We want a ready-to-fly FPV tiny whoop for people who fly round the living room and, on calm days, the garden. It's an 80 mm class quadcopter with guarded rotors, sold under our own brand and built for us under contract, about 20,000 a year. Buyers already own a 2.4 GHz radio, analog 5.8 GHz goggles and a drawer of one-cell 3.7 V stick packs: 450 to 680 mAh, 15.8 mm wide, 7.1 to 7.5 mm thick, up to 62 mm long, about 15 g, with the BT2.0 plug (9 A, 15 A in bursts). All those packs must fit and stay put without tools.

Keep it within 120 mm square and under 40 g without the pack. It should pull three times its flying weight in short bursts and hover at least 4 minutes on the smallest pack. The pilot sets the camera anywhere from 20 to 55 degrees up. Blades mustn't touch a wall or curtain from the side. It will crash all day: it has to take a 2 m fall onto a hard floor, and 15 N on its highest point when it lands upside down. Owners must be able to change a motor or a propeller at the kitchen table without soldering.

Factory cost should stay under 45 dollars without the pack. The contract maker is a normal RC-model firm. It has routers, printers, moulding presses, lathes and mills, a toolroom, sheet cutting, board assembly and hand assembly benches, and it buys from the usual hobby, rubber, carbon, wire and fastener suppliers.

**Design reasoning**

**What 80 mm leaves for the rotors**

I start with weight. I allow 35 g for the craft and 15 g for the pack, so it flies at 50 g, or 0.49 N. Three times that is 1.5 N, and I aim for 0.5 N a rotor, 2.0 N in all, to keep a margin.

With 80 mm across the diagonal, neighbouring rotors are 56.6 mm apart. A 45 mm propeller in a duct of 25.45 mm outer radius gives an outline of 56.6 + 50.9 = 107.5 mm. A 51 mm propeller with the same gap and wall needs a duct radius of 28.45 mm. Two of those are 56.9 mm across, so neighbours overlap, and the room for the board's mounts between them is gone. A 40 mm propeller fits easily, but ideal hover power goes with one over the diameter, so it costs 12% more. I take 45 mm, three blades, 1.5 inch pitch, bought.

The propeller takes about 2.9 mN m at 36,000 rpm for that 0.5 N, an estimate to confirm on a thrust stand. A direct-drive brushless outrunner of size 1102 suits it. Brushed motors are cheaper but wear out their brushes. At 22,000 rpm/V the torque constant is 60 / (2π × 22,000) = 0.434 mN m/A, so the peak needs 6.6 A, at about 2.7 V. The same motor wound for 15,000 rpm/V would need 2.7 × 22/15 = 4.0 V, more than the cell's 3.7 V.

The battery plug sets the other limit. With all four motors at the peak the cell would give about 22 A, electronics included, and the plug allows 15 A in bursts and 9 A steadily. The controller caps the speed at 36,000 rpm, holds the draw to 15 A from the start and eases it to 9 A after ten seconds. The motors then take 5.3 A and 3.9 A each; one alone may still reach its peak in a turn, while others slow down. Thrust follows torque, so the 4.1 times the weight that 22 A would give falls to about 3.3 and then 2.4.

**One moulding for guards, arms and battery slot**

The obvious alternative is a routed carbon cross with separate guards. Two arms 80 × 8 × 1.5 mm weigh about 3 g before there is any guard or battery holder. The four duct walls alone, 1.2 mm thick and 5.6 mm high, add nearly 4 g. That is as heavy as one moulding that does everything, and it needs routing and more screws. At 20,000 a year a mould pays, and the cost aim favours one piece. I choose polypropylene: it bends in a crash and springs back, and nylon would be about a quarter heavier. I expect about 6.7 g.

Each duct hangs its motor seat on four struts, 1.6 mm wide and about 1.4 mm thick. Full thrust puts 0.125 N on each. Over 15.5 mm that is 1.9 N mm, and with a section modulus of 1.6 × 1.4² / 6 = 0.52 mm³ the stress is under 4 MPa, where polypropylene yields at about 30. Thrust is no problem; crashes set the struts. The blades turn between the duct's lower edge at 9.6 mm and its rim at 15.2 mm, measured from the seats' underside. The hub ends 0.1 mm below the rim. At the tips the gap is about 1.3 mm.

The pack goes under the board, between the motors. The motors stand 13.6 mm tall anyway, so it uses height already spent, and the space above stays free for the camera. A rubber band or strap would hold it but is one more part to lose. I mould two leaf springs across the bottom of the slot. Each is 3.1 mm wide and 0.9 mm thick at its ends, 0.55 mm at two waists, with a hump in the middle. From hump to roof is 7.05 mm, so a 7.1 mm pack bends them 0.05 mm and a 7.5 mm pack 0.45 mm. I estimate 5 N on the thick pack and well under 1 N on the thin one.

A slot like that usually needs a slide in the mould. I avoid it by never putting the roof over a strap. The roof is 11.8 mm long, and the straps begin 1 mm beyond each end of it, so core and cavity meet on planes leaning about 6 degrees. The tool pulls straight, which serves the cost aim.

**Electronics that float and unplug**

Separate controller, motor drives, receiver and video transmitter would need stacking and wiring by hand. One eight-layer FR4 board, 1.6 mm thick and about 26 mm square, does it all. I turn it 45 degrees so that its corners point into the gaps between the ducts. The posts are on the common 26 × 26 mm pattern. Three corners are notched and hold silicone grommets, which keep propeller vibration off the inertial sensor. The front corner is cut off and stops just short of a fourth grommet on its own post.

Each motor plugs in from below through a three-way 1.25 mm connector. Soldered leads would carry the current better, but the owner could not change a motor. These plugs are sold for 1 A and see 1.8 A in hover and 6.6 A at the peak. They sit in the propellers' wash. That is the weakest point of the electrics. A hot plug or a shorted drive could start a fire, so the motor plugs must give way to a series rated for 3.9 A steadily and 5.3 A for ten seconds. The board fills the gap between the ducts and can't grow, so whether such plugs fit under it must still be checked. Where the battery's plus wire meets the board sits a chip fuse, 3.2 × 1.6 mm. It has to carry 9 A steadily and 15 A for ten seconds; rated 15 A, and loaded to three quarters of that for long spells, it carries 11 A steadily. It is there for a shorted drive. It won't blow for a hot plug, which draws no more than a sound one.

**Camera and canopy**

I buy a 14 × 14 mm analog camera. It pivots between two lugs under the canopy's roof, clamped by two M1.4 screws. At 10 g its 2 g, less than 5 mm from the pivot, make under 1 mN m, and ten times that in a hard fall. The clamped lugs resist about 35 mN m, so friction holds it even if creep halves the clamping. Liquid thread lock cracks the polycarbonate holder, so the screws carry a nylon patch. Ribs stop the camera at 15 degrees, and the top of the lens opening stops it at 61.5.

The canopy is polypropylene too, with a 1.2 mm wall. Its tool needs two side slides for the windows and pivot holes. Three 1.2 mm thread-forming screws hold it to the posts, and its nose rests on the front one. If a single post took the whole 15 N, the contact ring between foot and post, 2.0 mm outside and 1.6 inside, would see about 13 MPa, under half of polypropylene's yield. A slot in the tail grips the video antenna's coax, so a knock on the antenna does not lever its small plug off the board.

**Putting it together, and taking it apart**

The motors go on first, each with three M1.4 × 3 screws from below. One grommet goes on the front post, and the board, with the other three and its soldered battery lead, is pushed down over the rest. Then come the motor plugs and the antenna. The camera is set in the canopy and plugged in beside the board, and the canopy drops on and takes its three screws. The propellers are pressed on last, 0.01 mm tight on the 1.5 mm shaft, with a finger behind the seat. To change a motor, pull the propeller, unplug the lead and undo three screws.

**Against the brief**

- 80 mm class, within 120 mm square: met, 107.5 mm.
- Under 40 g: met at the 35 g I allow. The pieces add up to about 30 g before wires, solder and the board's chips; these, the band and the new motor plugs have 10 g left to the limit.
- Three times its weight in bursts: not yet shown. I reckon about 3.3 for up to ten seconds within the plug's 15 A, which leaves under a tenth to spare on an estimated propeller torque. The full 4.1 would take 22 A, over that rating, so the controller holds the draw to 15 A from the start; thrust and the plug's heating are to be tested.
- 4 minutes' hover: I estimate 4 A, so 80% of 450 mAh lasts 5.4 minutes; to be tested.
- Camera 20 to 55 degrees: met, 15 to 61.5.
- Blades guarded from the side: met. They sweep from 10.7 to 14.7 mm, inside walls that run from 9.6 to 15.2. They are open above and below.
- Packs fit and stay put: all fit, in a sprung slot 16 mm wide and open at both ends, but staying put is not met. A 7.1 mm pack is held only lightly and may slide in a hard crash. At a friction of 0.3 on both faces even the thick pack's 5 N holds only 3 N, 20 times its weight, and a 2 m fall stopped within 20 mm takes 100. A silicone band, tethered to the frame, must hold the pack's ends; its pull, and a path clear of the blades that sweep over the pack's edges, have to be worked out, then tested in the fall. A 7.5 mm pack can push the straps down past their 0.25 mm floor gap, so the craft then rests on them.
- 15 N upside down: the posts carry it; the bars under them and the canopy shell are to be tested, also with the camera at its steepest, when the lens cap stands about 0.3 mm above the crown and lands first.
- 2 m fall: to be tested.
- Motor or propeller changed without soldering: met for the propeller, a press fit that about 45 N pulls off, but not yet for the motor. The 1.25 mm plugs come apart by hand but are overloaded, and a plug of the needed rating that fits under the board has still to be found. We must then sell spare motors with the new plug, since stock ones come with the 1.25 mm plug. The plugs' heating is to be tested.
- Radio and goggles: range and picture to be tested.
- 45 dollars: not costed; prices for every part, the tools and the assembly must be added up before release. The one-piece frame, its tool without slides, the single board and the stock motors, propellers and camera serve it.

I have yet to work the band and the new motor plugs into the model below, and I won't release the craft until both are in.

design.py (build123d, millimetres) builds the pieces and their assembly, and ends with product, the parts list, where each made piece names the folder of its shop programs. Its other words: bodies: what moves as one, the first standing still; joins: how the copies of a body hold; joints: a tree, each at 0 in the pose drawn; holds_by: the pair that keeps a setting, or hand, or load; stops: copies that meet at the end of a range; cables: drawn only; order: each copy with the way it comes from, and how far; show: about six seconds of the product at work; yearly: how many are made in a year; spec: the ratings, loads, sizes and flows of such a product; drives: what moves each axis; balances: it walks, flies, swims or balances. Part 1 of 2:

FILE: design.py
"""A one-cell ducted FPV quadcopter. It stands upright, nose toward -y, without its cell."""
import functools
import math

from build123d import *


# Layout; heights are measured from the underside of the motor seats
WHEELBASE = 80
ARM = WHEELBASE / 2 / math.sqrt(2)  # x and y of each rotor
BOARD_PATTERN = 26  # whoop pattern 26 x 26, turned 45 degrees
POST = BOARD_PATTERN / math.sqrt(2)  # centre to each post
DRAFT = 1
LIFT = 0.55  # it stands on the heads of the twelve motor screws

# Ducts, struts and seats
RIM_Z, RIM_R, DUCT_WALL, RIM_EDGE = 15.2, 25.45, 1.2, 0.3
PARTING_Z = RIM_Z - 0.4
DUCT_Z = 9.6  # lower edge of a duct between its struts
SEAT_R, SEAT_T, SEAT_HOLE = 5.5, 1.5, 4
DISH_OUT = [(21.4, 4.6), (24.5, 9.3)]  # (r, z) where the two arcs of the dish end, below
DISH_IN = [(20.6, 5.8), (23.4, 10)]  # and above
STRUT_W, SEAT_BLEND, DUCT_BLEND, WINDOW_R, STRUT_EDGE = 1.6, 8, 3.2, 23.8, 0.35
ARCH_FLAT, ARCH_END, ARCH_END_Z = 6, 13.9, 6.2  # the duct's lower edge sweeps down to each strut
MOTOR_PCD, SCREW_D, SCREW_CLEAR = 6.6, 1.4, 1.6  # 11xx motor mount: three M1.4 on a 6.6 circle
MARK_D, MARK_DEEP, MARK_R = 2, 0.05, 5  # ejector marks

# Webs between the ducts
BRIDGE_Y, BRIDGE_R, BRIDGE_T, BRIDGE_ARC = 37.6, 11.3, 1.4, 100
CHEVRON_Y, CHEVRON_SLOPE, CHEVRON_R, CHEVRON_T = 25.8, 26, 2.5, 2.2
WEB_BLEND, BRIDGE_BLEND = 0.6, 6  # where a web meets a duct, and the bridge's outer face
SPARE_Y, SPARE_D, SPARE_BOSS = 23.6, 1.2, 3
BAR_T, BAR_Z, RIB_T = 1.5, 9.4, 0.95
PAD_Z, PAD_T, PAD_D, PAD_BOSS = 11.4, 0.9, 5.8, 3
POST_D, POST_Z, PILOT_D, PILOT_Z = 2.4, 15.8, 1, 12.1
POST_SCREW_D = POST_D / 2  # a post is two screw diameters across

# Battery cage, for one-cell stick packs 15.8 wide and 7.1 to 7.5 thick
CELL_W, CELL_H = 16, 7.5
CAGE_WALL, CAGE_L, CAGE_Z, STRAP_W, STRAP_T = 0.9, 20, -0.3, 3.1, 0.9
# Each strap is a leaf spring, flat below, with a hump in the middle that is ramped to both edges. It presses the pack to the roof, and the pack's corners stay free.
STRAP_BOW, STRAP_RAMP, STRAP_LIP = 0.45, 0.5, 0.2  # the hump's height, its ramps' length and its height at the edges
STRAP_WAIST, STRAP_WAIST_X = 0.55, 5.8  # the strap is thinnest where it bends least
ROOF_L, ROOF_T, ROOF_WINDOW = 11.8, 1.2, (12.8, 7.8)
ROOF_Z = CAGE_Z + STRAP_T + CELL_H
LEAD_IN, PATH_PLAY = 0.7, 0.4  # the roof's mouths and the pack's way under the ducts are so much higher, and so much wider a side
CAGE_ARCH = 2.4  # the side walls' lower edge rises between the straps, height
LEG_T, LEG_FOOT, LEG_KNEE = 1.7, (12.4, 13.4), (16.9, 6.8)  # along the diagonal

# Flight board
BOARD_Z, BOARD_T = 12.7, 1.6  # stiff enough for a finger on its button and plugs
BOARD_FRONT, BOARD_REAR, BOARD_NOSE = 12.9, 13.4, 15.9  # centre to the two front edges, the two rear edges and the cut front corner
EAR_D, NOTCH_D, NOTCH_MOUTH = 5.6, 3.1, 2.4
GROMMET_D, GROMMET_BORE, GROMMET_PINCH = 4.8, 2.2, 0.1  # stretched on its post, and pinched in its notch

# Canopy
CANOPY_Z, CANOPY_WALL = POST_Z, 1.2
SPINE = [(-18.9, 15.8), (-17.6, 20), (-15.2, 24.4), (-12, 28.8), (-8.5, 32.5), (-4.5, 35.1), (-0.5, 35.9), (3.5, 35), (7.5, 32.5), (11.2, 28.9), (14.9, 23.8), (19, 15.8)]
CROWN = (0.0005, 0.002)  # the band falls away by this share a mm squared to each side, at nose and tail
SKIRT = {  # height: half outline (x, y), from nose to tail
    15.8: [(0, -19.3), (3, -17.6), (7, -14.6), (11.5, -10.6), (16, -6.5), (19.6, -1.4), (17.8, 3), (12, 5.9), (7.9, 9.8), (4.3, 15.2), (0, 18.6)],
    19: [(0, -19.6), (3, -17.7), (6.6, -14.7), (10.4, -10.9), (14, -6.6), (16.9, -1.8), (15.3, 2.3), (11, 5.5), (7.4, 9.5), (4, 14.8), (0, 17.8)],
    22.5: [(0, -20), (3, -17.9), (6.3, -14.8), (9.5, -11.1), (12.3, -6.8), (14.3, -2.2), (13.1, 1.8), (10, 5.2), (6.9, 9.2), (3.7, 14.2), (0, 16.9)],
    26.5: [(0, -20), (3, -17.8), (6.1, -14.8), (8.7, -11.2), (10.7, -6.9), (11.9, -2.4), (11.2, 1.5), (9.1, 4.9), (6.4, 8.8), (3.4, 13.4), (0, 15.8)],
    31: [(0, -20), (3, -17.7), (5.9, -14.8), (8.1, -11.2), (9.3, -7), (9.9, -2.6), (9.4, 1.2), (8, 4.6), (5.8, 8.4), (3.1, 12.5), (0, 14.6)],
    37: [(0, -20), (2.9, -17.6), (5.6, -14.8), (7.4, -11.2), (8, -7), (7.9, -2.8), (7.3, 0.9), (6.4, 4.2), (4.9, 7.8), (2.7, 11.3), (0, 13)],
}
FOOT_D, FOOT_T, SCOOP_D, FOOT_HOLE = 5.4, 1.4, 4.3, 1.6
OPENING_AT, OPENING_TILT, OPENING_W, OPENING_H, OPENING_SIDE = (-9.8, 28.9), 42, 11.8, 16.5, 8.4  # lens opening
SIDE_WINDOW = [(-12.8, 21.6), (-2.8, 21.7), (-0.6, 28), (-1.7, 32.2)]  # (y, z)
VENTS = [[(0.9, 22), (3.4, 23), (1.3, 31.6)], [(4.6, 22), (6.6, 22.6), (3.7, 29.8)]]
TAIL_GROOVE, GROOVE_DEEP = [(0, 13.7), (-3.9, 10.2), (0, 12.3), (3.9, 10.2)], 0.3  # a chevron in the band, (x, y)
CLIP_W, CLIP_Z, CLIP_GRIP, CLIP_THROAT, CLIP_MOUTH = 3, 16.3, 0.04, 1, 1.4  # a slot, open below, into which the antenna's coax clicks
PIVOT_Y, PIVOT_Z = -4.3, 24.8
LUG_X, LUG_T, LUG_D, LUG_LEAN = 7.25, 1, 3.6, 38  # camera lugs under the band
STOP_X, STOP_T, STOP_FROM, STOP_FOOT = 5.2, 0.9, 5.4, 1.6  # two ribs that stop the camera's board, so far above the pivot

# Propeller, 45 mm, 1.5 inch pitch over the outer third of the blade; 0.43 g
PROP_D, BLADES, HUB_D, HUB_H, HUB_EDGE, ROOT_BLEND = 45, 3, 4.6, 4.5, 0.3, 0.6
HUB_BORE, HUB_LEAD_IN = 1.49, 0.3  # pressed on the 1.5 mm motor shaft over its whole length
BLADE = [  # radius; trailing edge (y, z); leading edge (y, z); greatest thickness
    (1.2, (-1.2, 1.1), (0.9, 2.8), 1.5),
    (4.5, (-2.1, 0.5), (3.5, 3.6), 1.2),
    (8, (-2.5, 0.2), (5.4, 3.8), 1),
    (11.5, (-3.1, 0.2), (5.8, 3.9), 0.85),
    (15, (-3.9, 0.4), (4.7, 3.8), 0.7),
    (18.5, (-4.9, 1.1), (2.5, 3.55), 0.55),
    (21.2, (-5.8, 1.6), (0.3, 3.35), 0.45),
    (22.6, (-6.3, 1.85), (-1.8, 3.05), 0.4),
]
TRAILING_EDGE, CAMBER = 0.15, 0.05  # the leading edge is round

# Motor 1102, 22000 rpm/V
MOTOR_H, SHAFT_D, SHAFT_STUD, BELL_D = 13.6, 1.5, 5, 13.9
BASE_T, BASE_ARM, TUBE_D, TUBE_H = 1.5, 2.5, 4.8, 6
BEARING_D, BEARING_W, BEARING_RACE, BEARING_ZS = 4, 2, 2.3, (0.5, 4)  # 681X, 1.5 x 4 x 2
STATOR_D, STATOR_H, STATOR_Z, TEETH, TOOTH_W, YOKE_D, SHOE_T = 11, 2, 3.2, 9, 0.9, 5.9, 0.45
POLES, MAGNET_T, MAGNET_H, MAGNET_ARC, AIR_GAP = 12, 0.5, 2.9, 24, 0.2
RING_Z, RING_H, CAP_RIM_Z, CAP_HUB_Z, CAP_BOSS, CAP_SPAN = 2.3, 3.4, 6.8, 7.9, 3.4, 12.9
RING_BORE = STATOR_D + 2 * (AIR_GAP + MAGNET_T)
PROP_SEAT = MOTOR_H - SHAFT_STUD
SLEEVE_R, SLEEVE_W = 9.6, 4.4

# Sockets on the board, in its own frame: (u, v, turn)
BOARD_TURN = 45
MOTOR_SOCKETS = {"front left": (6.7, -11.3, 180), "rear left": (11.3, -6.7, 270), "rear right": (-6.7, 11.3, 0), "front right": (-11.3, 6.7, 90)}
SERVICE_SOCKET = (9.3, 9.3, -45)
CAMERA_SOCKET = (-3, 4.3, 0)
ANTENNA_SOCKET = (8.8, 6.6, 0)
BATTERY_PADS = {"plus": (12.1, 3.15), "minus": (12.1, 5.85)}
FUSE, FUSE_SIZE = (7.5, 3.15, 0), (3.2, 1.6, 1)  # on top, beside the plus wire's land
LEAD_HOLE, LEAD_LAND, LEAD_SLOT = 1, 1.7, 2.5  # for 22 AWG strands of 0.76; the plus hole is a slot, and 1 mm lies between the two lands
AERIAL_PAD = (-10.6, -9.4)
PICO_PITCH, PICO_BODY = 1.25, (5.5, 3.2, 4.2)  # 1.25 mm wire-to-board series, three ways
SH_PITCH, SH_DEEP, SH_H = 1, 2.9, 4.25  # 1.0 mm SH series, top entry
PLUG_FLANGE, PLUG_GRIP = 0.9, 0.04  # plugs and lens cap are this much too tight

# Camera, 14 x 14; along its axis from the pivot
CAMERA_TILT, CAMERA_RANGE, CAMERA_W = 35, (15, 61.5), 14  # from the stop ribs to the top of the opening
CAMERA_BOARD_Z, CAMERA_BOARD_T, HOLDER_D, LENS_THREAD, LENS_D = -2.2, 0.8, 8.4, 7, 8.2
CAMERA_TAP = 3.5  # depth of the two side threads
LENS_HEAD, LENS_FRONT, CAP_Z, CAP_FRONT, CAP_D = 6.6, 9.3, 6, 10.8, 10.8

# Video dipole and battery plug
# Places on the antenna are (out from its socket, z). Its coax takes any bend; here it lies in one upright plane
DIPOLE_FOOT, DIPOLE_HEADING, DIPOLE_RISE = (10, 21.8), 74, 15
CLIP_FROM, CLIP_RISE, CLIP_L = (2.8, 17), 40, 4  # the straight of the coax that the canopy holds
DIPOLE_L, BALUN_L, DIPOLE_D, BALUN_D, COAX_D = 24, 10, 3, 4.5, 1.1
BATTERY_PLUG_AT, BATTERY_PLUG_HEADING, BATTERY_PLUG_DIP = (-4.6, 24.2), -60, 20
BT_STEM, BT_HEAD, BT_PITCH = (4.3, 6.4, 7.6), (7, 6.8, 3.4), 3  # BT2.0 angled plug, 1 mm pins

# Each rotor: its corner, its hand and the angle of a blade
ROTORS = {"front left": (1, -1, "ccw", 10), "rear left": (1, 1, "cw", 40), "rear right": (-1, 1, "ccw", 45), "front right": (-1, -1, "cw", 66)}
UP = (Align.CENTER, Align.CENTER, Align.MIN)
DOWN = (Align.CENTER, Align.CENTER, Align.MAX)


def polar(r, degrees):
    return r * math.cos(math.radians(degrees)), r * math.sin(math.radians(degrees))


def tapered(sketch, z_from, z_to, draft=DRAFT):
    """A prism that has the sketch's size at z_from and narrows toward z_to."""
    with BuildPart() as prism:
        with BuildSketch(Plane.XY.offset(z_from)):
            add(sketch)
            if z_to < z_from:
                mirror(about=Plane.XZ, mode=Mode.REPLACE)
        extrude(amount=abs(z_to - z_from), taper=draft)
        if z_to < z_from:
            return prism.part.rotate(Axis((0, 0, z_from), (1, 0, 0)), 180)
    return prism.part


def dish(floor, arcs, rim_r, above=0):
    """The solid of revolution inside one skin of a duct and its struts."""
    with BuildPart() as solid:
        with BuildSketch(Plane.XZ):
            with BuildLine():
                seat = Line((0, floor), (SEAT_R, floor))
                strut = TangentArc(seat @ 1, arcs[0], tangent=seat % 1)
                knee = TangentArc(strut @ 1, arcs[1], tangent=strut % 1)
                top = knee @ 1 + (Vector(rim_r, RIM_Z) - knee @ 1) * (1 + above / (RIM_Z - arcs[1][1]))
                Polyline(knee @ 1, top, (0, top.Y), (0, floor))
            make_face()
        revolve(axis=Axis.Z)
    return solid.part


def duct_room():
    return dish(SEAT_T, DISH_IN, RIM_R - DUCT_WALL, above=1)


def duct_heart(above=1):
    """The solid inside the middle of the wall: webs and legs end on it."""
    return dish(SEAT_T / 2, [((a + c) / 2, (b + d) / 2) for (a, b), (c, d) in zip(DISH_IN, DISH_OUT)], RIM_R - DUCT_WALL / 2, above)


@functools.cache
def duct_window():
    """The opening between two struts, about +x, with the arch that it leaves under the duct."""
    with BuildSketch() as opening:
        apex = STRUT_W / math.sqrt(2)
        Circle(WINDOW_R)
        Polygon((apex, 0), (apex + 30, -30), (apex + 30, 30), align=None, mode=Mode.INTERSECT)
        fillet(opening.vertices().group_by(Axis.X)[0], SEAT_BLEND)
        fillet([v for v in opening.vertices() if abs(v.Y) > 15], DUCT_BLEND)
    with BuildPart() as window:
        add(tapered(opening.sketch, -1, 12.5))
        with BuildSketch(Plane.YZ.offset(17)):
            with BuildLine():
                flat = Line((-ARCH_FLAT, DUCT_Z), (ARCH_FLAT, DUCT_Z))
                right = TangentArc(flat @ 1, (ARCH_END, ARCH_END_Z), tangent=(1, 0))
                left = TangentArc(flat @ 0, (-ARCH_END, ARCH_END_Z), tangent=(-1, 0))
                Polyline(right @ 1, (ARCH_END, 5.5), (-ARCH_END, 5.5), left @ 1)
            make_face()
        extrude(amount=9)
    return window.part


def duct():
    """One duct with its four struts and motor seat; the strut toward 45 degrees is the outer one."""
    with BuildPart() as guard:
        add(dish(0, DISH_OUT, RIM_R))
        add(duct_room(), mode=Mode.SUBTRACT)
        fillet(guard.edges().group_by(Axis.Z)[-1], RIM_EDGE)
        with PolarLocations(0, 4):
            add(duct_window(), mode=Mode.SUBTRACT)
        fillet([e for e in guard.edges() if math.hypot((e @ 0.5).X, (e @ 0.5).Y) < SEAT_R - 0.5], STRUT_EDGE)
        with PolarLocations(MARK_R - 0.4, 3, 135, 270):
            Cylinder(MARK_D / 2 - 0.2, 2 * MARK_DEEP, mode=Mode.SUBTRACT)
        Cylinder(SEAT_HOLE / 2, 4 * SEAT_T, mode=Mode.SUBTRACT)
        with PolarLocations(MOTOR_PCD / 2, 3, 45):
            Cylinder(SCREW_CLEAR / 2, 4 * SEAT_T, mode=Mode.SUBTRACT)
    return guard.part


def blends(outline, z_low, z_high, radii):
    """The rounded corners in which a web of that outline meets its two ducts; radii: on its inner and its outer side."""
    box = outline.bounding_box()
    with BuildPart() as corners:
        for z, inset in ((z_low, 0.11), (z_high, 0.02)):
            r = DISH_OUT[1][0] + (RIM_R - DISH_OUT[1][0]) * (z - DISH_OUT[1][1]) / (RIM_Z - DISH_OUT[1][1]) - 0.02
            with BuildSketch(Plane.XY.offset(z)) as section:
                offset(outline, -inset, kind=Kind.INTERSECTION)
                with Locations((ARM, ARM), (-ARM, ARM)):
                    Circle(r)
                for side, radius in zip((0, -1), radii):
                    joints = section.vertices().filter_by(lambda v: abs(math.hypot(abs(v.X) - ARM, v.Y - ARM) - r) < 1e-3 and box.min.Y < v.Y < box.max.Y and abs(v.X) < box.max.X)
                    fillet(joints.group_by(Axis.Y, tol_digits=2)[side], radius)
                with Locations((ARM, ARM), (-ARM, ARM)):
                    Circle(r - 0.3, mode=Mode.SUBTRACT)
                with Locations(box.center()):
                    Rectangle(ARM, box.size.Y + 3, mode=Mode.INTERSECT)
        loft(ruled=True)
    return corners.part


@functools.cache
def web():
    """Bridge, chevron, rib and cross bar between the two ducts on the +y side."""
    low, high = DUCT_Z + 0.2, RIM_Z - 0.05
    with BuildPart() as bridge:
        with BuildSketch(Plane.XZ) as section:
            with Locations((BRIDGE_R + BRIDGE_T / 2, high)):
                Trapezoid(BRIDGE_T, high - low, 90 - DRAFT, rotation=180, align=(Align.CENTER, Align.MIN))
            fillet(section.vertices(), RIM_EDGE)
        revolve(axis=Axis.Z, revolution_arc=BRIDGE_ARC)
    with BuildSketch() as bridge_plan:
        with Locations((0, BRIDGE_Y + BRIDGE_R)):
            Circle(BRIDGE_R + BRIDGE_T)
            Circle(BRIDGE_R, mode=Mode.SUBTRACT)
        with Locations((0, BRIDGE_Y)):
            Rectangle(2 * BRIDGE_R, BRIDGE_R - 1, mode=Mode.INTERSECT)
    with BuildSketch() as chevron:
        x, rise = polar(6, CHEVRON_SLOPE)
        Polygon(*((side * x, CHEVRON_Y - drop + abs(side) * rise) for drop, sides in ((CHEVRON_T, (-1, 0, 1)), (0, (1, 0, -1))) for side in sides), align=None)
        fillet(chevron.vertices().filter_by_position(Axis.X, -1, 1).sort_by(Axis.Y)[-1], CHEVRON_R)
    with BuildSketch() as bossed:
        add(chevron.sketch)
        with Locations((0, SPARE_Y)):
            Circle(SPARE_BOSS / 2)
        fillet([v for v in bossed.vertices() if 1.2 < abs(v.X) < 2 and SPARE_Y + 0.1 < v.Y < CHEVRON_Y - 1], 0.8)
    with BuildSketch() as bar:
        with Locations((0, POST)):
            Rectangle(14, BAR_T)
    with BuildSketch() as rib:
        with Locations((0, (POST + SPARE_Y - 1) / 2)):
            Rectangle(RIB_T, SPARE_Y - 1 - POST)
    with BuildPart() as ties:
        with Locations(Pos(0, BRIDGE_Y + BRIDGE_R) * Rot(0, 0, 270 - BRIDGE_ARC / 2)):
            add(bridge.part)
        add(tapered(bossed.sketch, high, low))
        with Locations(*[(side * 3.2, CHEVRON_Y + 0.3, low) for side in (1, -1)]):
            Cylinder(MARK_D / 2 - 0.25, 2 * MARK_DEEP, mode=Mode.SUBTRACT)
        add(tapered(bar.sketch, PARTING_Z, BAR_Z))
        add(tapered(rib.sketch, PAD_Z, low))
        with BuildSketch(Plane.XY.offset(PAD_Z)):
            with Locations((0, POST)):
                Circle(PAD_D / 2)
                Rectangle(PAD_D + 1, PAD_D, align=(Align.CENTER, Align.MAX), mode=Mode.SUBTRACT)
                Circle(PAD_BOSS / 2)
        extrude(amount=-PAD_T)
        with Locations((0, POST, BAR_Z)):
            Cylinder(BAR_T / 2 + 0.23, PAD_Z - BAR_Z - 0.3, align=UP)
        with Locations((ARM, ARM), (-ARM, ARM)):
            add(duct_heart(), mode=Mode.SUBTRACT)
        add(blends(bridge_plan.sketch, low + 0.12, high - 0.23, (WEB_BLEND, BRIDGE_BLEND)))
        add(blends(chevron.sketch, low + 0.12, high - 0.23, (WEB_BLEND, 2 * WEB_BLEND)))
    return ties.part


def board_recess():
    """The room over the webs and cage in which the board lies, in two steps."""
    with BuildSketch() as upper:
        Rectangle(2 * POST + 4, 2 * POST + 4)
        with PolarLocations(POST, 4):
            Circle(PAD_D / 2 + 0.6)
        with GridLocations(2 * ARM, 2 * ARM, 2, 2):
            Circle(RIM_R + 0.1, mode=Mode.SUBTRACT)
    with BuildSketch() as lower:
        RectangleRounded(2 * BOARD_REAR + 2, 2 * BOARD_REAR + 2, 6, rotation=45)
    with BuildPart() as recess:
        add(tapered(upper.sketch, RIM_Z + 0.5, PAD_Z))
        add(tapered(lower.sketch, PAD_Z, ROOF_Z + ROOF_T))
    return recess.part


def under_strap():
    """All that lies under the rear strap's upper face."""
    near, far, half = CAGE_L / 2 - STRAP_W, CAGE_L / 2, CELL_W / 2 + 0.15
    z, waist, end = CAGE_Z + STRAP_T, CAGE_Z + STRAP_WAIST, half + 2
    with BuildPart() as solid:
        for y, bow in ((near - 1, STRAP_LIP), (near - 0.15, STRAP_LIP), (near + STRAP_RAMP, STRAP_BOW), (far - STRAP_RAMP, STRAP_BOW), (far - 0.05, STRAP_LIP), (far + 2, STRAP_LIP)):
            with BuildSketch(Plane.XZ.offset(-y)):
                with BuildLine():
                    Spline((-half, z), (-STRAP_WAIST_X, waist), (0, z + bow), (STRAP_WAIST_X, waist), (half, z), tangents=[(1, 0), (1, 0)])
                    Polyline((half, z), (end, z), (end, CAGE_Z - 2), (-end, CAGE_Z - 2), (-end, z), (-half, z))
                make_face()
        loft(ruled=True)
    return solid.part


CAGE_FLOOR = Plane.XY.offset(CAGE_Z)
SHUT_OFF = math.degrees(math.atan2(CAGE_L / 2 - STRAP_W - ROOF_L / 2, ROOF_Z + LEAD_IN - CAGE_Z))  # lean of the plane from a strap's inner edge to the roof's end


def walls(part):
    """The faces that stand up, in groups from nose to tail."""
    return part.faces().filter_by(Plane.XY, reverse=True).group_by(Axis.Y, tol_digits=2)


@functools.cache
def strap_room():
    """The part of the cell's slot over the rear strap; it opens upward, and its mouth flares."""
    half, mouth = CELL_W / 2, CAGE_L / 2 - 0.55
    side = [(half, CAGE_L / 2 - STRAP_W), (half, mouth), (half + 0.4, mouth + 0.7)]
    with BuildPart() as room:
        with BuildSketch(CAGE_FLOOR):
            Polygon(*side, *((-x, y) for x, y in side[::-1]), align=None)
        extrude(amount=ROOF_Z + ROOF_T + 0.5 - CAGE_Z)
        for group, angle in enumerate((SHUT_OFF, 0.6, DRAFT, 3)):
            draft(walls(room)[group], CAGE_FLOOR, -angle)
        add(under_strap(), mode=Mode.SUBTRACT)
    return room.part


def roof_room():
    """The part of the cell's slot under the roof; it opens downward."""
    with BuildPart() as room:
        with BuildSketch(CAGE_FLOOR):
            Rectangle(CELL_W + 0.18, CAGE_L - 2 * STRAP_W)
        extrude(amount=ROOF_Z - CAGE_Z)
        for group, angle in enumerate((SHUT_OFF, 0.6, SHUT_OFF)):
            draft(walls(room)[group], CAGE_FLOOR, angle)
    return room.part


def cell_path():
    """The pack's way under the ducts, behind the cage."""
    with BuildPart() as path:
        with BuildSketch(Plane.XZ.offset(-CAGE_L / 2 - 3)) as section:
            with Locations((0, ROOF_Z + LEAD_IN)):
                Trapezoid(CELL_W + 2 * PATH_PLAY + 3, CELL_H / 2, 68, align=(Align.CENTER, Align.MAX))
            fillet(section.vertices().group_by(Axis.Y)[-1], 1)
        extrude(amount=-WHEELBASE / 2)
    return path.part


@functools.cache
def cage():
    with BuildSketch() as plan:
        Rectangle(CELL_W + 2 * CAGE_WALL + 0.2, CAGE_L + 0.2)
    with BuildPart() as leg:
        for z, inner, outer in ((CAGE_Z + 0.5, *LEG_FOOT), (LEG_KNEE[1], LEG_FOOT[0] - 0.1, LEG_KNEE[0]), (DUCT_Z, LEG_FOOT[0] - 0.15, LEG_KNEE[0] + 0.1), (PARTING_Z, LEG_FOOT[0] - 0.2, LEG_KNEE[0] + 0.2)):
            with BuildSketch(Plane.XY.offset(z)):
                with Locations((inner, 0)):
                    Rectangle(outer - inner, LEG_T + z / 30, align=(Align.MIN, Align.CENTER))
        loft(ruled=True)
        with Locations((WHEELBASE / 2, 0)):
            add(duct_heart(), mode=Mode.SUBTRACT)
    with BuildPart() as box:
        add(tapered(plan.sketch, ROOF_Z + ROOF_T, CAGE_Z, 0.7))
        with PolarLocations(0, 4, 45):
            add(leg.part)
        with PolarLocations(0, 2):
            add(strap_room(), mode=Mode.SUBTRACT)
        with Locations((0, 0, CAGE_Z)), GridLocations(CELL_W - 2.4, CAGE_L - STRAP_W, 2, 2):
            Cylinder(MARK_D / 2 + 0.25, 2 * MARK_DEEP, mode=Mode.SUBTRACT)
        add(roof_room(), mode=Mode.SUBTRACT)
        with BuildSketch(Plane.YZ):
            with Locations((ROOF_L / 2, ROOF_Z + LEAD_IN), (-ROOF_L / 2, ROOF_Z + LEAD_IN)):
                Trapezoid(4, 1, 30, align=(Align.CENTER, Align.MAX))  # its flat top spares the core a knife edge
        extrude(amount=CELL_W / 2 - 0.05, both=True, mode=Mode.SUBTRACT)
        with BuildSketch(Plane.YZ):
            with Locations((0, CAGE_Z - 0.2)):
                Trapezoid(CAGE_L - 2 * STRAP_W, CAGE_ARCH, 45, align=(Align.CENTER, Align.MIN))
        extrude(amount=CELL_W, both=True, mode=Mode.SUBTRACT)
        with BuildSketch(Plane.XY.offset(ROOF_Z)):
            SlotOverall(*ROOF_WINDOW)
        extrude(amount=2 * ROOF_T, mode=Mode.SUBTRACT)
    return box.part


@functools.cache
def make_frame():
    with BuildPart() as frame:
        add(cage())
        with PolarLocations(0, 4):
            add(web())
        add(board_recess(), mode=Mode.SUBTRACT)
        for quarter in range(4):
            with Locations(Rot(0, 0, 90 * quarter) * Pos(ARM, ARM)):
                add(duct())
        with PolarLocations(0, 2):
            add(cell_path(), mode=Mode.SUBTRACT)
        with Locations((0, 0, PAD_Z)), PolarLocations(POST, 4):
            Cone(POST_D / 2 + 0.04, POST_D / 2 - 0.04, POST_Z - PAD_Z, align=UP)
        chamfer(frame.edges().group_by(Axis.Z)[-1], 0.15)
        with Locations((0, 0, PILOT_Z)), PolarLocations(POST, 4):
            Cylinder(PILOT_D / 2, POST_Z, align=UP, mode=Mode.SUBTRACT)
        with Locations((0, 0, DUCT_Z)), PolarLocations(SPARE_Y, 4):
            Cone(SPARE_D / 2 + 0.04, SPARE_D / 2 - 0.04, RIM_Z - DUCT_Z, align=UP, mode=Mode.SUBTRACT)
    return frame.part


def skirt(wall):
    """The canopy's flanks, lofted through its outlines; with a wall, the room inside them."""
    rows = [[Vector(x, y, z) for x, y in half] + [Vector(-x, y, z) for x, y in half[-2:0:-1]] for z, half in SKIRT.items()]
    wires = []
    for k, row in enumerate(rows):
        below, above, points = rows[max(k - 1, 0)], rows[min(k + 1, len(rows) - 1)], []
        for i, point in enumerate(row):
            normal = (row[(i + 1) % len(row)] - row[i - 1]).cross(above[i] - below[i]).normalized()
            level = Vector(normal.X, normal.Y)
            points.append(point - level * (wall / level.length ** 2))
        wires.append(Wire([Edge.make_spline(points, periodic=True, parameters=list(range(len(points) + 1)))]))
    return Solid.make_loft(wires)


def band(wall):
    """The arch over the camera, crowned from side to side; with a wall, the room under it."""
    spine, wires = [Vector(0, y, z) for y, z in SPINE], []
    ways = [(spine[min(k + 1, len(spine) - 1)] - spine[max(k - 1, 0)]).normalized() for k in range(len(spine))]
    spine = [p + Vector(0, way.Z, -way.Y) * wall for p, way in zip(spine, ways)]
    for x in (-22, -11, 0, 11, 22):
        shares = [1 - (CROWN[0] + (CROWN[1] - CROWN[0]) * min(max(y + 6, 0) / 14, 1)) * min(x * x, 200) for y, _ in SPINE]
        points = [Vector(x, p.Y * share, CANOPY_Z - 1 + (p.Z - CANOPY_Z + 1) * share) for p, share in zip((spine[0] - ways[0] * 2, *spine[1:-1], spine[-1] + ways[-1] * 2), shares)]
        arch = Edge.make_spline(points, parameters=list(range(len(points))))
        wires.append(Wire([arch, Edge.make_line(points[-1], points[0])]))
    return Solid.make_loft(wires)


FEET = [(POST, 0), (0, POST), (-POST, 0)]


@functools.cache
def canopy_skin():
    """The canopy as one solid, with its feet and the scoops for their screws."""
    with BuildPart() as skin:
        add(skirt(0))
        add(band(0), mode=Mode.INTERSECT)
        with Locations(*[(x, y, CANOPY_Z) for x, y in FEET]):
            Cylinder(FOOT_D / 2, FOOT_T, align=UP)
        with Locations(*[(x, y, CANOPY_Z + FOOT_T - 0.15) for x, y in FEET]):
            Cone(SCOOP_D / 2, SCOOP_D / 2 + 0.4, 12, align=UP, mode=Mode.SUBTRACT)
    return skin.part


@functools.cache
def canopy_room():
    """The hollow of the canopy, less the walls round the scoops."""
    with BuildPart() as room:
        add(skirt(CANOPY_WALL))
        add(band(CANOPY_WALL), mode=Mode.INTERSECT)
        with Locations(*[(x, y, CANOPY_Z - 1) for x, y in FEET]):
            Cone(SCOOP_D / 2 + CANOPY_WALL - 0.1, SCOOP_D / 2 + CANOPY_WALL + 0.4, 14, align=UP, mode=Mode.SUBTRACT)
    return room.part


def camera_lug():
    """A tongue from under the band to the pivot, on the +x side."""
    with BuildPart() as lug:
        for z, slim in ((PIVOT_Z - LUG_D, 0), (38, -0.14)):
            with BuildSketch(Plane.XY.offset(z)):
                with Locations((LUG_X + slim, -8)):
                    Rectangle(LUG_T - 2 * slim, 24, align=(Align.MIN, Align.CENTER))
        loft()
        with BuildSketch(Plane.YZ):
            with BuildLine():
                end = CenterArc((PIVOT_Y, PIVOT_Z), LUG_D / 2, 245, 114)
                Polyline(end @ 1, end @ 1 + Vector(polar(13, 90 - DRAFT)), (-18, 37.5), (-18, PIVOT_Z + 3.8), end @ 0)
            make_face()
        extrude(amount=12, mode=Mode.INTERSECT)
    return lug.part


OPENING_PLANE = Plane((0, *OPENING_AT), x_dir=(1, 0, 0), z_dir=(0, -math.cos(math.radians(OPENING_TILT)), math.sin(math.radians(OPENING_TILT))))


def lens_opening(reach=8):
    with BuildPart() as opening:
        for depth in (-3, reach):
            with BuildSketch(OPENING_PLANE.offset(depth)):
                grow = depth / 50
                with Locations((0, OPENING_SIDE / 2), (0, -OPENING_SIDE / 2)):
                    Ellipse(OPENING_W / 2 + grow, (OPENING_H - OPENING_SIDE) / 2 + grow)
                Rectangle(OPENING_W + 2 * grow, OPENING_SIDE)
        loft()
    return opening.part


def side_openings(reach=22):
    """The window and the two vents in the +x flank."""
    with BuildPart() as openings:
        for corners, start, radius in ((SIDE_WINDOW, LUG_X - 0.6, 0.6), *((vent, 6, 0.3) for vent in VENTS)):
            with BuildSketch(Plane.YZ.offset(start)) as outline:
                Polygon(*corners, align=None)
                fillet(outline.vertices(), radius)
            extrude(amount=reach - start, taper=-0.6)
    return openings.part


def lug_notch():
    """The part of the side window that goes on through the lug, above its eye."""
    start = Vector(PIVOT_Y + LUG_D / 2 + 0.3, PIVOT_Z + 0.3)
    end = start + Vector(polar(10, 90 + LUG_LEAN))
    with BuildPart() as notch:
        with BuildSketch(Plane.YZ):
            Polygon(start, start + Vector(2, 0), (start.X + 2, end.Y), end, align=None)
        extrude(amount=LUG_X + 2 * LUG_T)
        add(side_openings(), mode=Mode.INTERSECT)
    return notch.part


def stop_rib():
    """Hangs from the band on the +x side; the camera's board lies on its rear edge at the least tilt."""
    up = Vector(polar(1, 90 - CAMERA_RANGE[0]))
    heel = Vector(PIVOT_Y, PIVOT_Z) + Vector(-up.Y, up.X) * (CAMERA_BOARD_Z + CAMERA_BOARD_T) + up * STOP_FROM
    top = heel + up * 8
    with BuildPart() as rib:
        for y, z, length, grow in ((heel.X, heel.Y, STOP_FOOT, 0), (top.X, top.Y, STOP_FOOT + top.X - heel.X + 0.15, 0.14)):
            with BuildSketch(Plane.XY.offset(z)), Locations((STOP_X + STOP_T / 2, y)):
                Rectangle(STOP_T + grow, length, align=(Align.CENTER, Align.MAX))
        loft()
    return rib.part


def tail_groove():
    with BuildSketch() as chevron:
        Polygon(*TAIL_GROOVE, align=None)
        fillet(chevron.vertices().filter_by_position(Axis.X, -1, 1), 1.5)
        fillet([v for v in chevron.vertices() if abs(v.X) > 3], 0.12)
    with BuildPart() as groove:
        with BuildSketch(Plane.XY.offset(24)):
            add(chevron.sketch)
        extrude(amount=8)
        add(band(GROOVE_DEEP), mode=Mode.SUBTRACT)
    return groove.part


def turned(u, v):
    """A place on the board, in the frame's x and y."""
    point = Vector(u, v).rotate(Axis.Z, BOARD_TURN)
    return point.X, point.Y


ANTENNA_AXIS = Pos(*turned(*ANTENNA_SOCKET[:2])) * Rot(0, 0, DIPOLE_HEADING)


def clip_cheeks():
    """The block inside the tail that lengthens the clip's grip."""
    with BuildPart() as cheeks:
        for z, grow in ((CLIP_Z, 0), (CLIP_Z + 12, 0.2)):
            with BuildSketch(Plane.XY.offset(z)), Locations(ANTENNA_AXIS), Locations((CLIP_FROM[0] - grow, 0)):
                Rectangle(2 * CLIP_L, CLIP_W + 2 * grow, align=(Align.MIN, Align.CENTER))
        loft()
        add(skirt(CANOPY_WALL / 2), mode=Mode.INTERSECT)
        add(band(CANOPY_WALL / 2), mode=Mode.INTERSECT)
        with Locations((0, POST, CANOPY_Z)):
            Cylinder(SCOOP_D / 2 + CANOPY_WALL / 2, 14, align=UP, mode=Mode.SUBTRACT)
    return cheeks.part


def clip_slot():
    """A round seat along the coax, the throat under it, and a lead-in down to the canopy's lower edge."""
    out, up = polar(1, CLIP_RISE)
    across = Plane(ANTENNA_AXIS * Plane((CLIP_FROM[0], 0, CLIP_FROM[1]), x_dir=(0, 1, 0), z_dir=(out, 0, up)).location)
    side = [(CLIP_THROAT / 2, 0), (CLIP_THROAT / 2, -0.6), (CLIP_MOUTH / 2, -1.3), (CLIP_MOUTH / 2 + 0.08, -5.5)]
    with BuildPart() as slot:
        with BuildSketch(across.offset(-1.5)):
            Circle((COAX_D - CLIP_GRIP) / 2)
            Polygon(*((-x, y) for x, y in side), *side[::-1], align=None)
        extrude(amount=CLIP_L + 2.5)
    return slot.part


@functools.cache
def make_canopy():
    with BuildPart() as lugs:
        add(camera_lug())
        add(lug_notch(), mode=Mode.SUBTRACT)
        add(stop_rib())
        add(skirt(CANOPY_WALL / 2), mode=Mode.INTERSECT)
        add(band(CANOPY_WALL / 2), mode=Mode.INTERSECT)
        with Locations(Plane.YZ), Locations((PIVOT_Y, PIVOT_Z)):
            Cylinder(SCREW_CLEAR / 2, 30, mode=Mode.SUBTRACT)
        mirror(about=Plane.YZ)
    with BuildPart() as canopy:
        add(canopy_skin())
        add(canopy_room(), mode=Mode.SUBTRACT)
        add([lens_opening(), tail_groove(), side_openings(), side_openings().mirror(Plane.YZ)], mode=Mode.SUBTRACT)
        add([lugs.part, clip_cheeks()])
        add(clip_slot(), mode=Mode.SUBTRACT)
        with Locations(*[(x, y, CANOPY_Z) for x, y in FEET]):
            Cylinder(FOOT_HOLE / 2, 3 * FOOT_T, mode=Mode.SUBTRACT)
    return canopy.part


def blade_line(row, side):
    """Points from trailing to leading edge of a blade section: side 1 the back, -1 the face, 0 the camber line."""
    x, (y0, z0), (y1, z1), thick = row
    chord, points = math.hypot(y1 - y0, z1 - z0), []
    for k in range(9):
        s = 1 - (1 - k / 8) ** 2  # the points close up toward the nose
        half = (TRAILING_EDGE * (1 - s) + (thick - TRAILING_EDGE / 3) * 2.6 * s * math.sqrt(1 - s)) / 2 * chord / (y1 - y0)
        points.append(Vector(x, y0 + (y1 - y0) * s, z0 + (z1 - z0) * s + 4 * CAMBER * chord * s * (1 - s) + side * half))
    return points


def blade():
    """Cambered aerofoils, thickest at a third of the chord."""
    wires = []
    for row in BLADE:
        skin = blade_line(row, 1) + blade_line(row, -1)[-2::-1]
        wires.append(Wire([Edge.make_spline(skin, parameters=list(range(len(skin)))), Edge.make_line(skin[-1], skin[0])]))
    return Solid.make_loft(wires)


@functools.cache
def make_propeller_ccw():
    with BuildPart() as propeller:
        with PolarLocations(0, BLADES):
            add(blade())
        Cylinder(PROP_D / 2, 4 * HUB_H, mode=Mode.INTERSECT)
        Cylinder(HUB_D / 2, HUB_H, align=UP)
        fillet([e for e in propeller.edges().filter_by(GeomType.BSPLINE) if math.hypot((e @ 0.5).X, (e @ 0.5).Y) < HUB_D / 2 + 0.01], ROOT_BLEND)
        fillet(propeller.edges().group_by(Axis.Z)[-1], HUB_EDGE)
        Cylinder(HUB_BORE / 2, 4 * HUB_H, mode=Mode.SUBTRACT)
        Cone(HUB_BORE / 2 + HUB_LEAD_IN, HUB_BORE / 2 - HUB_LEAD_IN, 4 * HUB_LEAD_IN, align=UP, mode=Mode.SUBTRACT)
    return propeller.part


def make_propeller_cw():
    with BuildPart() as propeller:
        add(make_propeller_ccw())
        mirror(about=Plane.XZ, mode=Mode.REPLACE)
    return propeller.part


@functools.cache
def make_flight_board():
    ears = [(BOARD_PATTERN / 2 * u, BOARD_PATTERN / 2 * v) for u, v in ((1, -1), (1, 1), (-1, 1))]
    with BuildPart() as board:
        with BuildSketch() as outline:
            with Locations((-BOARD_FRONT, -BOARD_FRONT)):
                Rectangle(BOARD_FRONT + BOARD_REAR, BOARD_FRONT + BOARD_REAR, align=Align.MIN)
            with PolarLocations(BOARD_NOSE + 5, 1, 225):
                Rectangle(10, 20, mode=Mode.SUBTRACT)
            with Locations(*ears):
                Circle(EAR_D / 2)
            fillet([v for v in outline.vertices() if max(v.X, v.Y) > 5], 1)
            with Locations(*ears):
                Circle(NOTCH_D / 2, mode=Mode.SUBTRACT)
            with PolarLocations(POST + 2, 3, -45, 270):
                Rectangle(4, NOTCH_MOUTH, mode=Mode.SUBTRACT)
            with Locations(Vector(BATTERY_PADS["plus"]) - Vector((LEAD_SLOT - LEAD_HOLE) / 2, 0)):
                SlotOverall(LEAD_SLOT, LEAD_HOLE, mode=Mode.SUBTRACT)
            with Locations(BATTERY_PADS["minus"]):
                Circle(LEAD_HOLE / 2, mode=Mode.SUBTRACT)
        extrude(amount=BOARD_T)
    return board.part


def make_grommet():
    with BuildPart() as grommet:
        Cylinder(GROMMET_D / 2, POST_Z - PAD_Z, align=UP)
        fillet(grommet.edges().filter_by(GeomType.CIRCLE), 0.4)
        with BuildSketch(Plane.XY.offset(BOARD_Z - PAD_Z + GROMMET_PINCH / 2)):
            Circle(GROMMET_D)
            Circle((NOTCH_D + GROMMET_PINCH) / 2, mode=Mode.SUBTRACT)
        extrude(amount=BOARD_T - GROMMET_PINCH, mode=Mode.SUBTRACT)
        Cylinder(GROMMET_BORE / 2, POST_Z, align=UP, mode=Mode.SUBTRACT)
    return grommet.part


def cross_screw(d, length, head_d, head_h, washer_d=0):
    """A miniature screw with a PH00 recess."""
    with BuildPart() as screw:
        Cylinder(head_d / 2, head_h, align=UP)
        fillet(screw.edges().group_by(Axis.Z)[-1], head_h * 0.45)
        if washer_d:
            Cylinder(washer_d / 2, 0.35, align=UP)
        Cylinder(d / 2, length, align=DOWN)
        chamfer(screw.edges().group_by(Axis.Z)[0], 0.15)
        for plane in (Plane.XZ, Plane.YZ):
            with BuildSketch(plane):
                Polygon((-0.85, head_h), (-0.3, head_h - 0.7), (0.3, head_h - 0.7), (0.85, head_h), align=None)
            extrude(amount=0.2, both=True, mode=Mode.SUBTRACT)
    return screw.part


def make_motor_screw():
    return cross_screw(SCREW_D, 3, 2.4, LIFT)


def make_canopy_screw():
    return cross_screw(POST_SCREW_D, 4, 2.6, 1.05, washer_d=3.6)


def make_camera_screw():
    return cross_screw(SCREW_D, 4, 2.6, 0.9)


def ring(outer, inner, z, height):
    with BuildPart() as part:
        with BuildSketch(Plane.XY.offset(z)):
            Circle(outer / 2)
            Circle(inner / 2, mode=Mode.SUBTRACT)
        extrude(amount=height)
    return part.part


def make_motor_base():
    """Three arms, one toward +x, and the bearing tube; the lead leaves toward -x."""
    with BuildPart() as base:
        with BuildSketch() as arms:
            Circle(TUBE_D / 2 + 0.4)
            with PolarLocations(MOTOR_PCD / 2 - 0.5, 3):
                SlotCenterToCenter(1, BASE_ARM)
            fillet([v for v in arms.vertices() if math.hypot(v.X, v.Y) < 3], 0.6)
        extrude(amount=BASE_T)
        Cylinder(TUBE_D / 2, TUBE_H, align=UP)
        Cylinder(BEARING_D / 2 - 0.3, TUBE_H, align=UP, mode=Mode.SUBTRACT)
        Cylinder(BEARING_D / 2, BEARING_ZS[0] + BEARING_W, align=UP, mode=Mode.SUBTRACT)
        with Locations((0, 0, BEARING_ZS[1])):
            Cylinder(BEARING_D / 2, BEARING_W, align=UP, mode=Mode.SUBTRACT)
        with PolarLocations(MOTOR_PCD / 2, 3):
            Cylinder(SCREW_D / 2, BASE_T, align=UP, mode=Mode.SUBTRACT)
    return base.part


def make_motor_stator():
    with BuildPart() as stator:
        with BuildSketch(Plane.XY.offset(STATOR_Z)):
            Circle(STATOR_D / 2)
            Circle(STATOR_D / 2 - SHOE_T, mode=Mode.SUBTRACT)
            with PolarLocations(STATOR_D / 2, TEETH, 180 / TEETH):
                Rectangle(2, 0.8, mode=Mode.SUBTRACT)
            with PolarLocations((STATOR_D + YOKE_D) / 4 - 0.2, TEETH):
                Rectangle((STATOR_D - YOKE_D) / 2, TOOTH_W)
            Circle(YOKE_D / 2)
            Circle(TUBE_D / 2, mode=Mode.SUBTRACT)
        extrude(amount=STATOR_H)
    return stator.part


def make_motor_winding():
    """Nine coils of four bundles each, and the crossover wires under the yoke."""
    start, step = YOKE_D / 2 + 0.05, 0.47
    with BuildPart() as coil:
        for k in range(4):
            build = 0.55 + 0.14 * k
            with BuildSketch(Plane.YZ.offset(start + k * step)):
                with Locations((0, STATOR_Z + STATOR_H / 2)):
                    RectangleRounded(TOOTH_W + 2 * build, STATOR_H + 1.2 + 0.3 * min(k, 2) - 0.2 * (k == 3), build + 0.2)
            extrude(amount=step - 0.06)
        with BuildSketch(Plane.YZ.offset(start + 0.1)):
            with Locations((0, STATOR_Z + STATOR_H / 2)):
                RectangleRounded(TOOTH_W + 0.8, STATOR_H + 0.9, 0.5)
        extrude(amount=3.4 * step)
        with Locations((0, 0, STATOR_Z)):
            Box(STATOR_D, TOOTH_W, STATOR_H, align=UP, mode=Mode.SUBTRACT)
    with BuildPart() as winding:
        with PolarLocations(0, TEETH):
            add(coil.part)
        add(ring(2 * start + 0.5, TUBE_D + 0.4, STATOR_Z - 0.35, 0.3))
    return winding.part

def make_bearing_outer_ring():
    """With its shields; balls and cage lie behind them."""
    with BuildPart() as outer:
        add(ring(BEARING_D, BEARING_RACE + 0.08, 0, BEARING_W))
        for z in (0, BEARING_W - 0.12):
            add(ring(BEARING_D - 0.6, SHAFT_D, z, 0.12), mode=Mode.SUBTRACT)
    return outer.part


def make_bearing_inner_ring():
    return ring(BEARING_RACE, SHAFT_D, 0, BEARING_W)


def make_motor_shaft():
    with BuildPart() as shaft:
        Cylinder(SHAFT_D / 2, MOTOR_H, align=UP)
        chamfer(shaft.edges().filter_by(GeomType.CIRCLE), 0.08)
        add(ring(SHAFT_D, SHAFT_D - 0.3, 0.18, 0.2), mode=Mode.SUBTRACT)
    return shaft.part


def make_motor_clip():
    with BuildPart() as clip:
        add(ring(2.3, SHAFT_D - 0.3, 0.18, 0.2))
        with Locations((1, 0)):
            Box(2, 0.5, 2, mode=Mode.SUBTRACT)
    return clip.part


def make_motor_washer():
    return ring(BEARING_RACE, SHAFT_D, 0.38, BEARING_ZS[0] - 0.38)


def make_motor_cap():
    """A coned cap of three spokes, with a raised rib on each."""
    foot, bore = RING_Z + RING_H, CAP_SPAN / 2
    with BuildPart() as cap:
        with BuildSketch(Plane.XZ):
            Polygon((SHAFT_D / 2, TUBE_H), (BEARING_RACE / 2, TUBE_H), (BEARING_RACE / 2, TUBE_H + 0.3), (CAP_BOSS / 2, TUBE_H + 0.9), (bore - 0.5, TUBE_H + 0.3), (bore - 0.5, foot), (BELL_D / 2, foot),
                    (BELL_D / 2, CAP_RIM_Z - 0.25), (BELL_D / 2 - 0.25, CAP_RIM_Z), (bore - 0.3, CAP_RIM_Z + 0.05), (CAP_BOSS / 2, CAP_HUB_Z - 0.2), (CAP_BOSS / 2, PROP_SEAT), (SHAFT_D / 2, PROP_SEAT), align=None)
        revolve(axis=Axis.Z)
        with BuildSketch(Plane.XY.offset(foot)) as windows:
            Circle(bore - 0.6)
            Circle(2.6, mode=Mode.SUBTRACT)
            with PolarLocations(0, 3):
                Polygon((0, -1.9), (bore, -0.8), (bore, 0.8), (0, 1.9), align=None, mode=Mode.SUBTRACT)
            fillet(windows.vertices(), 0.6)
        extrude(amount=PROP_SEAT, mode=Mode.SUBTRACT)
        with PolarLocations(0, 3):
            add(cap_rib())
    return cap.part


def cap_rib():
    with BuildPart() as rib:
        for r, width, top in ((1.3, 2.1, CAP_HUB_Z + 0.25), (CAP_SPAN / 2 - 0.15, 0.8, CAP_RIM_Z + 0.3)):
            with BuildSketch(Plane.YZ.offset(r)):
                with Locations((0, top)):
                    Rectangle(width, 0.6, align=(Align.CENTER, Align.MAX))
        loft()
    return rib.part


def make_motor_flux_ring():
    with BuildPart() as flux_ring:
        add(ring(BELL_D, RING_BORE, RING_Z, RING_H))
        chamfer(flux_ring.edges().filter_by(GeomType.CIRCLE).group_by(SortBy.RADIUS)[-1], 0.1)
    return flux_ring.part


def make_motor_magnet():
    with BuildPart() as magnet:
        with BuildSketch(Plane.XZ):
            with Locations((RING_BORE / 2, RING_Z + 0.3)):
                Rectangle(MAGNET_T, MAGNET_H, align=(Align.MAX, Align.MIN))
        revolve(axis=Axis.Z, revolution_arc=MAGNET_ARC)
    return magnet.part


def make_motor_sleeve():
    """Heat-shrink over the three joints of the lead: flat under the bell, fuller outside it."""
    with BuildPart() as sleeve:
        for r, width, low, high in ((TUBE_D / 2 + 0.4, 1.6, 0.5, 1.5), (5, SLEEVE_W - 0.4, 0.4, 1.9), (BELL_D / 2 + 0.3, SLEEVE_W, 0.5, 2), (BELL_D / 2 + 0.8, SLEEVE_W, 0.5, 2.7), (SLEEVE_R, SLEEVE_W - 0.4, 0.7, 2.7)):
            with BuildSketch(Plane.YZ.offset(-r)):
                with Locations((0, (low + high) / 2)):
                    RectangleRounded(width, high - low, 0.45)
        loft(ruled=True)
    return sleeve.part


def socket(size, ways, pitch):
    """A top-entry header on z = 0, with its pins and two keyways in the -y wall."""
    length, deep, high = size
    with BuildPart() as header:
        Box(length, deep, high, align=UP)
        with Locations((0, 0, 1)):
            Box(length - 1, deep - 1, high, align=UP, mode=Mode.SUBTRACT)
        chamfer([e for e in header.edges().group_by(Axis.Z)[-1] if abs(e.center().X) < length / 2 - 0.2 and abs(e.center().Y) < deep / 2 - 0.2], 0.15)
        with Locations((0, -deep / 2 + 0.5, 1)), GridLocations(length - 1.6, 0, 2, 1):
            Box(0.6, 0.5, high, align=UP, mode=Mode.SUBTRACT)
        with Locations((0, 0, 1)), GridLocations(pitch, 0, ways, 1):
            Box(0.3, 0.3, 2.2, align=UP)
    return header.part


def plug(size, ways, pitch):
    """The crimp housing as it sits in that header; the wires leave at its top."""
    length, deep, high = size
    with BuildPart() as housing:
        with Locations((0, 0, 1)):
            Box(length - 1 + PLUG_GRIP, deep - 1, high - 1, align=UP)
        with Locations((0, -deep / 2 + 0.5, 1.2)), GridLocations(length - 1.6, 0, 2, 1):
            Box(0.5, 0.4, high - 1.2, align=UP)
        with BuildSketch(Plane.XY.offset(high)):
            RectangleRounded(length, deep, 0.25)
        extrude(amount=PLUG_FLANGE)
        with Locations((0, 0, 1)), GridLocations(pitch, 0, ways, 1):
            Box(0.3, 0.3, 2.3, align=UP, mode=Mode.SUBTRACT)
        with Locations((0, 0, high + PLUG_FLANGE)), GridLocations(pitch, 0, ways, 1):
            Box(pitch - 0.3, 1.4, 1.2, align=DOWN, mode=Mode.SUBTRACT)
    return housing.part


def sh_body(ways):
    return (ways + 1) * SH_PITCH + 1, SH_DEEP, SH_H


def make_motor_socket():
    return socket(PICO_BODY, 3, PICO_PITCH)


def make_motor_plug():
    return plug(PICO_BODY, 3, PICO_PITCH)


def make_service_socket():
    return socket(sh_body(4), 4, SH_PITCH)


def make_camera_socket():
    return socket(sh_body(3), 3, SH_PITCH)


def make_camera_plug():
    return plug(sh_body(3), 3, SH_PITCH)


def ufl_bead():
    """The bead in a U.FL plug's spring shell, and the groove that it snaps into."""
    return ring(2.2, 1.84, 0.55, 0.3)


def make_antenna_socket():
    """U.FL receptacle"""
    with BuildPart() as receptacle:
        Box(2.6, 2.6, 0.35, align=UP)
        Cylinder(1, 1.25, align=UP)
        chamfer(receptacle.edges().group_by(Axis.Z)[-1], 0.15)
        add(ufl_bead(), mode=Mode.SUBTRACT)
    return receptacle.part


def make_fuse():
    with BuildPart() as fuse:
        Box(*FUSE_SIZE, align=UP)
    return fuse.part


def make_video_antenna():
    """Sleeved dipole, its stiff coaxial stem and the U.FL plug, about the plug's axis on the board's top; it leads away along +x."""
    foot, clip = (Vector(out, 0, z - BOARD_Z - BOARD_T) for out, z in (DIPOLE_FOOT, CLIP_FROM))
    way, steep = (Vector(1, 0, 0).rotate(Axis.Y, -rise) for rise in (DIPOLE_RISE, CLIP_RISE))
    with BuildPart() as antenna:
        with BuildSketch(Plane(foot, x_dir=way, z_dir=(0, -1, 0))) as outline:
            Polygon((0, 0), (DIPOLE_L, 0), (DIPOLE_L, DIPOLE_D / 2), (BALUN_L + 2.5, DIPOLE_D / 2), (BALUN_L, BALUN_D / 2), (0, BALUN_D / 2), align=None)
            fillet([v for v in outline.vertices() if 1 < v.X < DIPOLE_L - 1], 3)
            fillet([v for v in outline.vertices() if v.X < 1 and v.Y > 1], 0.5)
        revolve(axis=Axis(foot, way))
        with Locations(Plane(foot + way * DIPOLE_L, z_dir=-way)):
            Cylinder(DIPOLE_D / 2 - 0.4, 1.5, align=UP, mode=Mode.SUBTRACT)
        with BuildLine() as stem:
            Spline((0, 0, 1.9), clip, tangents=[(1, 0, 0), steep])
            held = Line(clip, clip + steep * CLIP_L)
            Spline(held @ 1, foot + way * 0.5, tangents=[steep, way])
        with BuildSketch(Plane(stem.line @ 0, z_dir=stem.line % 0)):
            Circle(COAX_D / 2)
        sweep()
        with Locations((0, 0, 0.4)):
            Cylinder(1.3, 2.2, align=UP)
        Cylinder(1, 1.25, align=UP, mode=Mode.SUBTRACT)
        add(ufl_bead())
    return antenna.part


def make_camera_board():
    with BuildPart() as board:
        with BuildSketch(Plane.XY.offset(CAMERA_BOARD_Z)):
            RectangleRounded(CAMERA_W, CAMERA_W, 0.8)
            with Locations((-CAMERA_W / 2 + 1.1, -4)), GridLocations(0, 1.3, 1, 3):
                Circle(0.3, mode=Mode.SUBTRACT)
        extrude(amount=CAMERA_BOARD_T)
        with Locations((0, 0, CAMERA_BOARD_Z + CAMERA_BOARD_T)):
            Box(5.4, 4.4, 0.6, align=UP)  # 1/3 inch sensor
            with Locations((5.2, -5.4), (-3.4, 5.7)):
                Box(2, 1.6, 0.6, align=UP)  # crystal and regulator
        with Locations((0, -1.5, CAMERA_BOARD_Z)):
            Box(5, 5, 0.8, align=DOWN)
    return board.part


def make_camera_holder():
    seat = CAMERA_BOARD_Z + CAMERA_BOARD_T
    with BuildPart() as holder:
        with BuildSketch(Plane.XY.offset(seat)):
            RectangleRounded(HOLDER_D, HOLDER_D, 1.5)
        extrude(amount=1.4 - seat)
        Cylinder(HOLDER_D / 2, 4, align=UP)
        with Locations(Plane.YZ):
            Cylinder(-seat - 0.02, 2 * LUG_X - 0.04)
            with Locations((0, 0, LUG_X), (0, 0, -LUG_X)):
                Cylinder(SCREW_D / 2, 2 * CAMERA_TAP, mode=Mode.SUBTRACT)
        with Locations((0, 0, seat)):
            Box(6, 5, 1, align=UP, mode=Mode.SUBTRACT)
        with Locations((0, 0, seat + 1)):
            Cylinder(LENS_THREAD / 2, 6, align=UP, mode=Mode.SUBTRACT)
    return holder.part


def make_camera_lens():
    with BuildPart() as lens:
        with BuildSketch(Plane.XZ):
            Polygon((2, 1), (LENS_THREAD / 2, 1), (LENS_THREAD / 2, LENS_HEAD), (LENS_D / 2, LENS_HEAD), (LENS_D / 2, LENS_FRONT - 0.4), (LENS_D / 2 - 0.4, LENS_FRONT), (3.2, LENS_FRONT), (3.2, LENS_FRONT - 0.8), (2, LENS_FRONT - 0.8), align=None)
        revolve(axis=Axis.Z)
    return lens.part


def make_camera_glass():
    with BuildPart() as glass:
        with BuildSketch(Plane.XZ):
            with BuildLine():
                dome = TangentArc((0, LENS_FRONT + 0.7), (3.2, LENS_FRONT - 0.1), tangent=(1, 0))
                Polyline(dome @ 1, (3.2, LENS_FRONT - 0.8), (2, LENS_FRONT - 0.8), (2, 1.5), (0, 1.5), dome @ 0)
            make_face()
        revolve(axis=Axis.Z)
    return glass.part


def make_lens_cap():
    with BuildPart() as cap:
        with BuildSketch(Plane.XZ) as wall:
            Polygon((LENS_D / 2 + 0.3, CAP_Z), (CAP_D / 2, CAP_Z), (CAP_D / 2, CAP_Z + 0.6), (CAP_D / 2 - 0.45, CAP_Z + 0.7), (CAP_D / 2 - 0.55, LENS_FRONT - 0.2), (LENS_D / 2 + 0.3, LENS_FRONT + 0.3), (LENS_D / 2 + 0.2, CAP_FRONT), (0, CAP_FRONT),
                    (0, CAP_FRONT - 0.5), (LENS_D / 2 - 0.4, CAP_FRONT - 0.5), (LENS_D / 2 - 0.4, LENS_FRONT), ((LENS_D - PLUG_GRIP) / 2, LENS_FRONT - 0.4), ((LENS_D - PLUG_GRIP) / 2, LENS_HEAD), align=None)
            fillet(wall.vertices().group_by(Axis.Y)[-1].sort_by(Axis.X)[-1], 0.35)
        revolve(axis=Axis.Z)
        with Locations((0, 0, CAP_Z + 1)), PolarLocations(CAP_D / 2 + 0.4, 4):
            Cylinder(1.2, CAP_FRONT, align=UP, mode=Mode.SUBTRACT)
    return cap.part


def make_battery_plug():
    """The stem points along +z from the head, whose ledge toward +x takes the two wires."""
    ledge = (BT_HEAD[0] - BT_STEM[0]) / 2 - 0.2
    with BuildPart() as housing:
        with Locations((ledge, 0)):
            Box(*BT_HEAD, align=UP)
        fillet(housing.edges(), 0.35)
        with BuildSketch(Plane.XY.offset(BT_HEAD[2])) as stem:
            Rectangle(*BT_STEM[:2])
            fillet(stem.vertices().group_by(Axis.Y)[-1], 2)
            fillet(stem.vertices().group_by(Axis.Y)[0], 0.4)
        extrude(amount=BT_STEM[2])
        with BuildSketch(Plane.XY.offset(BT_HEAD[2] + BT_STEM[2])):
            offset(stem.sketch_local, -0.38)
        extrude(amount=-5.5, mode=Mode.SUBTRACT)
        with Locations((0, 0, BT_HEAD[2])), GridLocations(0, BT_PITCH, 1, 2):
            Cylinder(0.5, BT_STEM[2] - 1, align=UP)
    return housing.part


def aimed(heading, dip):
    """Turns +z toward that heading, so far below level."""
    return Rot(0, 0, heading + 90) * Rot(90 + dip, 0, 0)


PLUG_TURN = aimed(BATTERY_PLUG_HEADING, BATTERY_PLUG_DIP)
PLUG = Pos(*BATTERY_PLUG_AT, -(PLUG_TURN * make_battery_plug()).bounding_box().min.Z) * PLUG_TURN
FRAME = Pos(0, 0, LIFT)
BOARD = FRAME * Pos(0, 0, BOARD_Z) * Rot(0, 0, BOARD_TURN)
CAMERA = FRAME * Pos(0, PIVOT_Y, PIVOT_Z) * Rot(90 - CAMERA_TILT, 0, 0)
MOTORS = [FRAME * Pos(x * ARM, y * ARM, SEAT_T) * Rot(0, 0, math.degrees(math.atan2(y, x))) for x, y, _, _ in ROTORS.values()]
PROPS = {hand: [FRAME * Pos(x * ARM, y * ARM, SEAT_T + MOTOR_H - HUB_H) * Rot(0, 0, angle) for x, y, way, angle in ROTORS.values() if way == hand] for hand in ("ccw", "cw")}  # flush with the shafts


def on_top(u, v, turn):
    return BOARD * Pos(u, v, BOARD_T) * Rot(0, 0, turn)


def underneath(u, v, turn):
    return BOARD * Pos(u, v) * Rot(0, 0, turn) * Rot(0, 180, 0)


if __name__ == "__main__":
    base, stator, winding, sleeve = make_motor_base(), make_motor_stator(), make_motor_winding(), make_motor_sleeve()
    outer_ring, inner_ring, shaft, washer, clip = make_bearing_outer_ring(), make_bearing_inner_ring(), make_motor_shaft(), make_motor_washer(), make_motor_clip()
    cap, flux_ring, magnet = make_motor_cap(), make_motor_flux_ring(), make_motor_magnet()
    motor_screw, canopy_screw, camera_screw, grommet = make_motor_screw(), make_canopy_screw(), make_camera_screw(), make_grommet()
    motor_socket, motor_plug, propeller_ccw, propeller_cw = make_motor_socket(), make_motor_plug(), make_propeller_ccw(), make_propeller_cw()
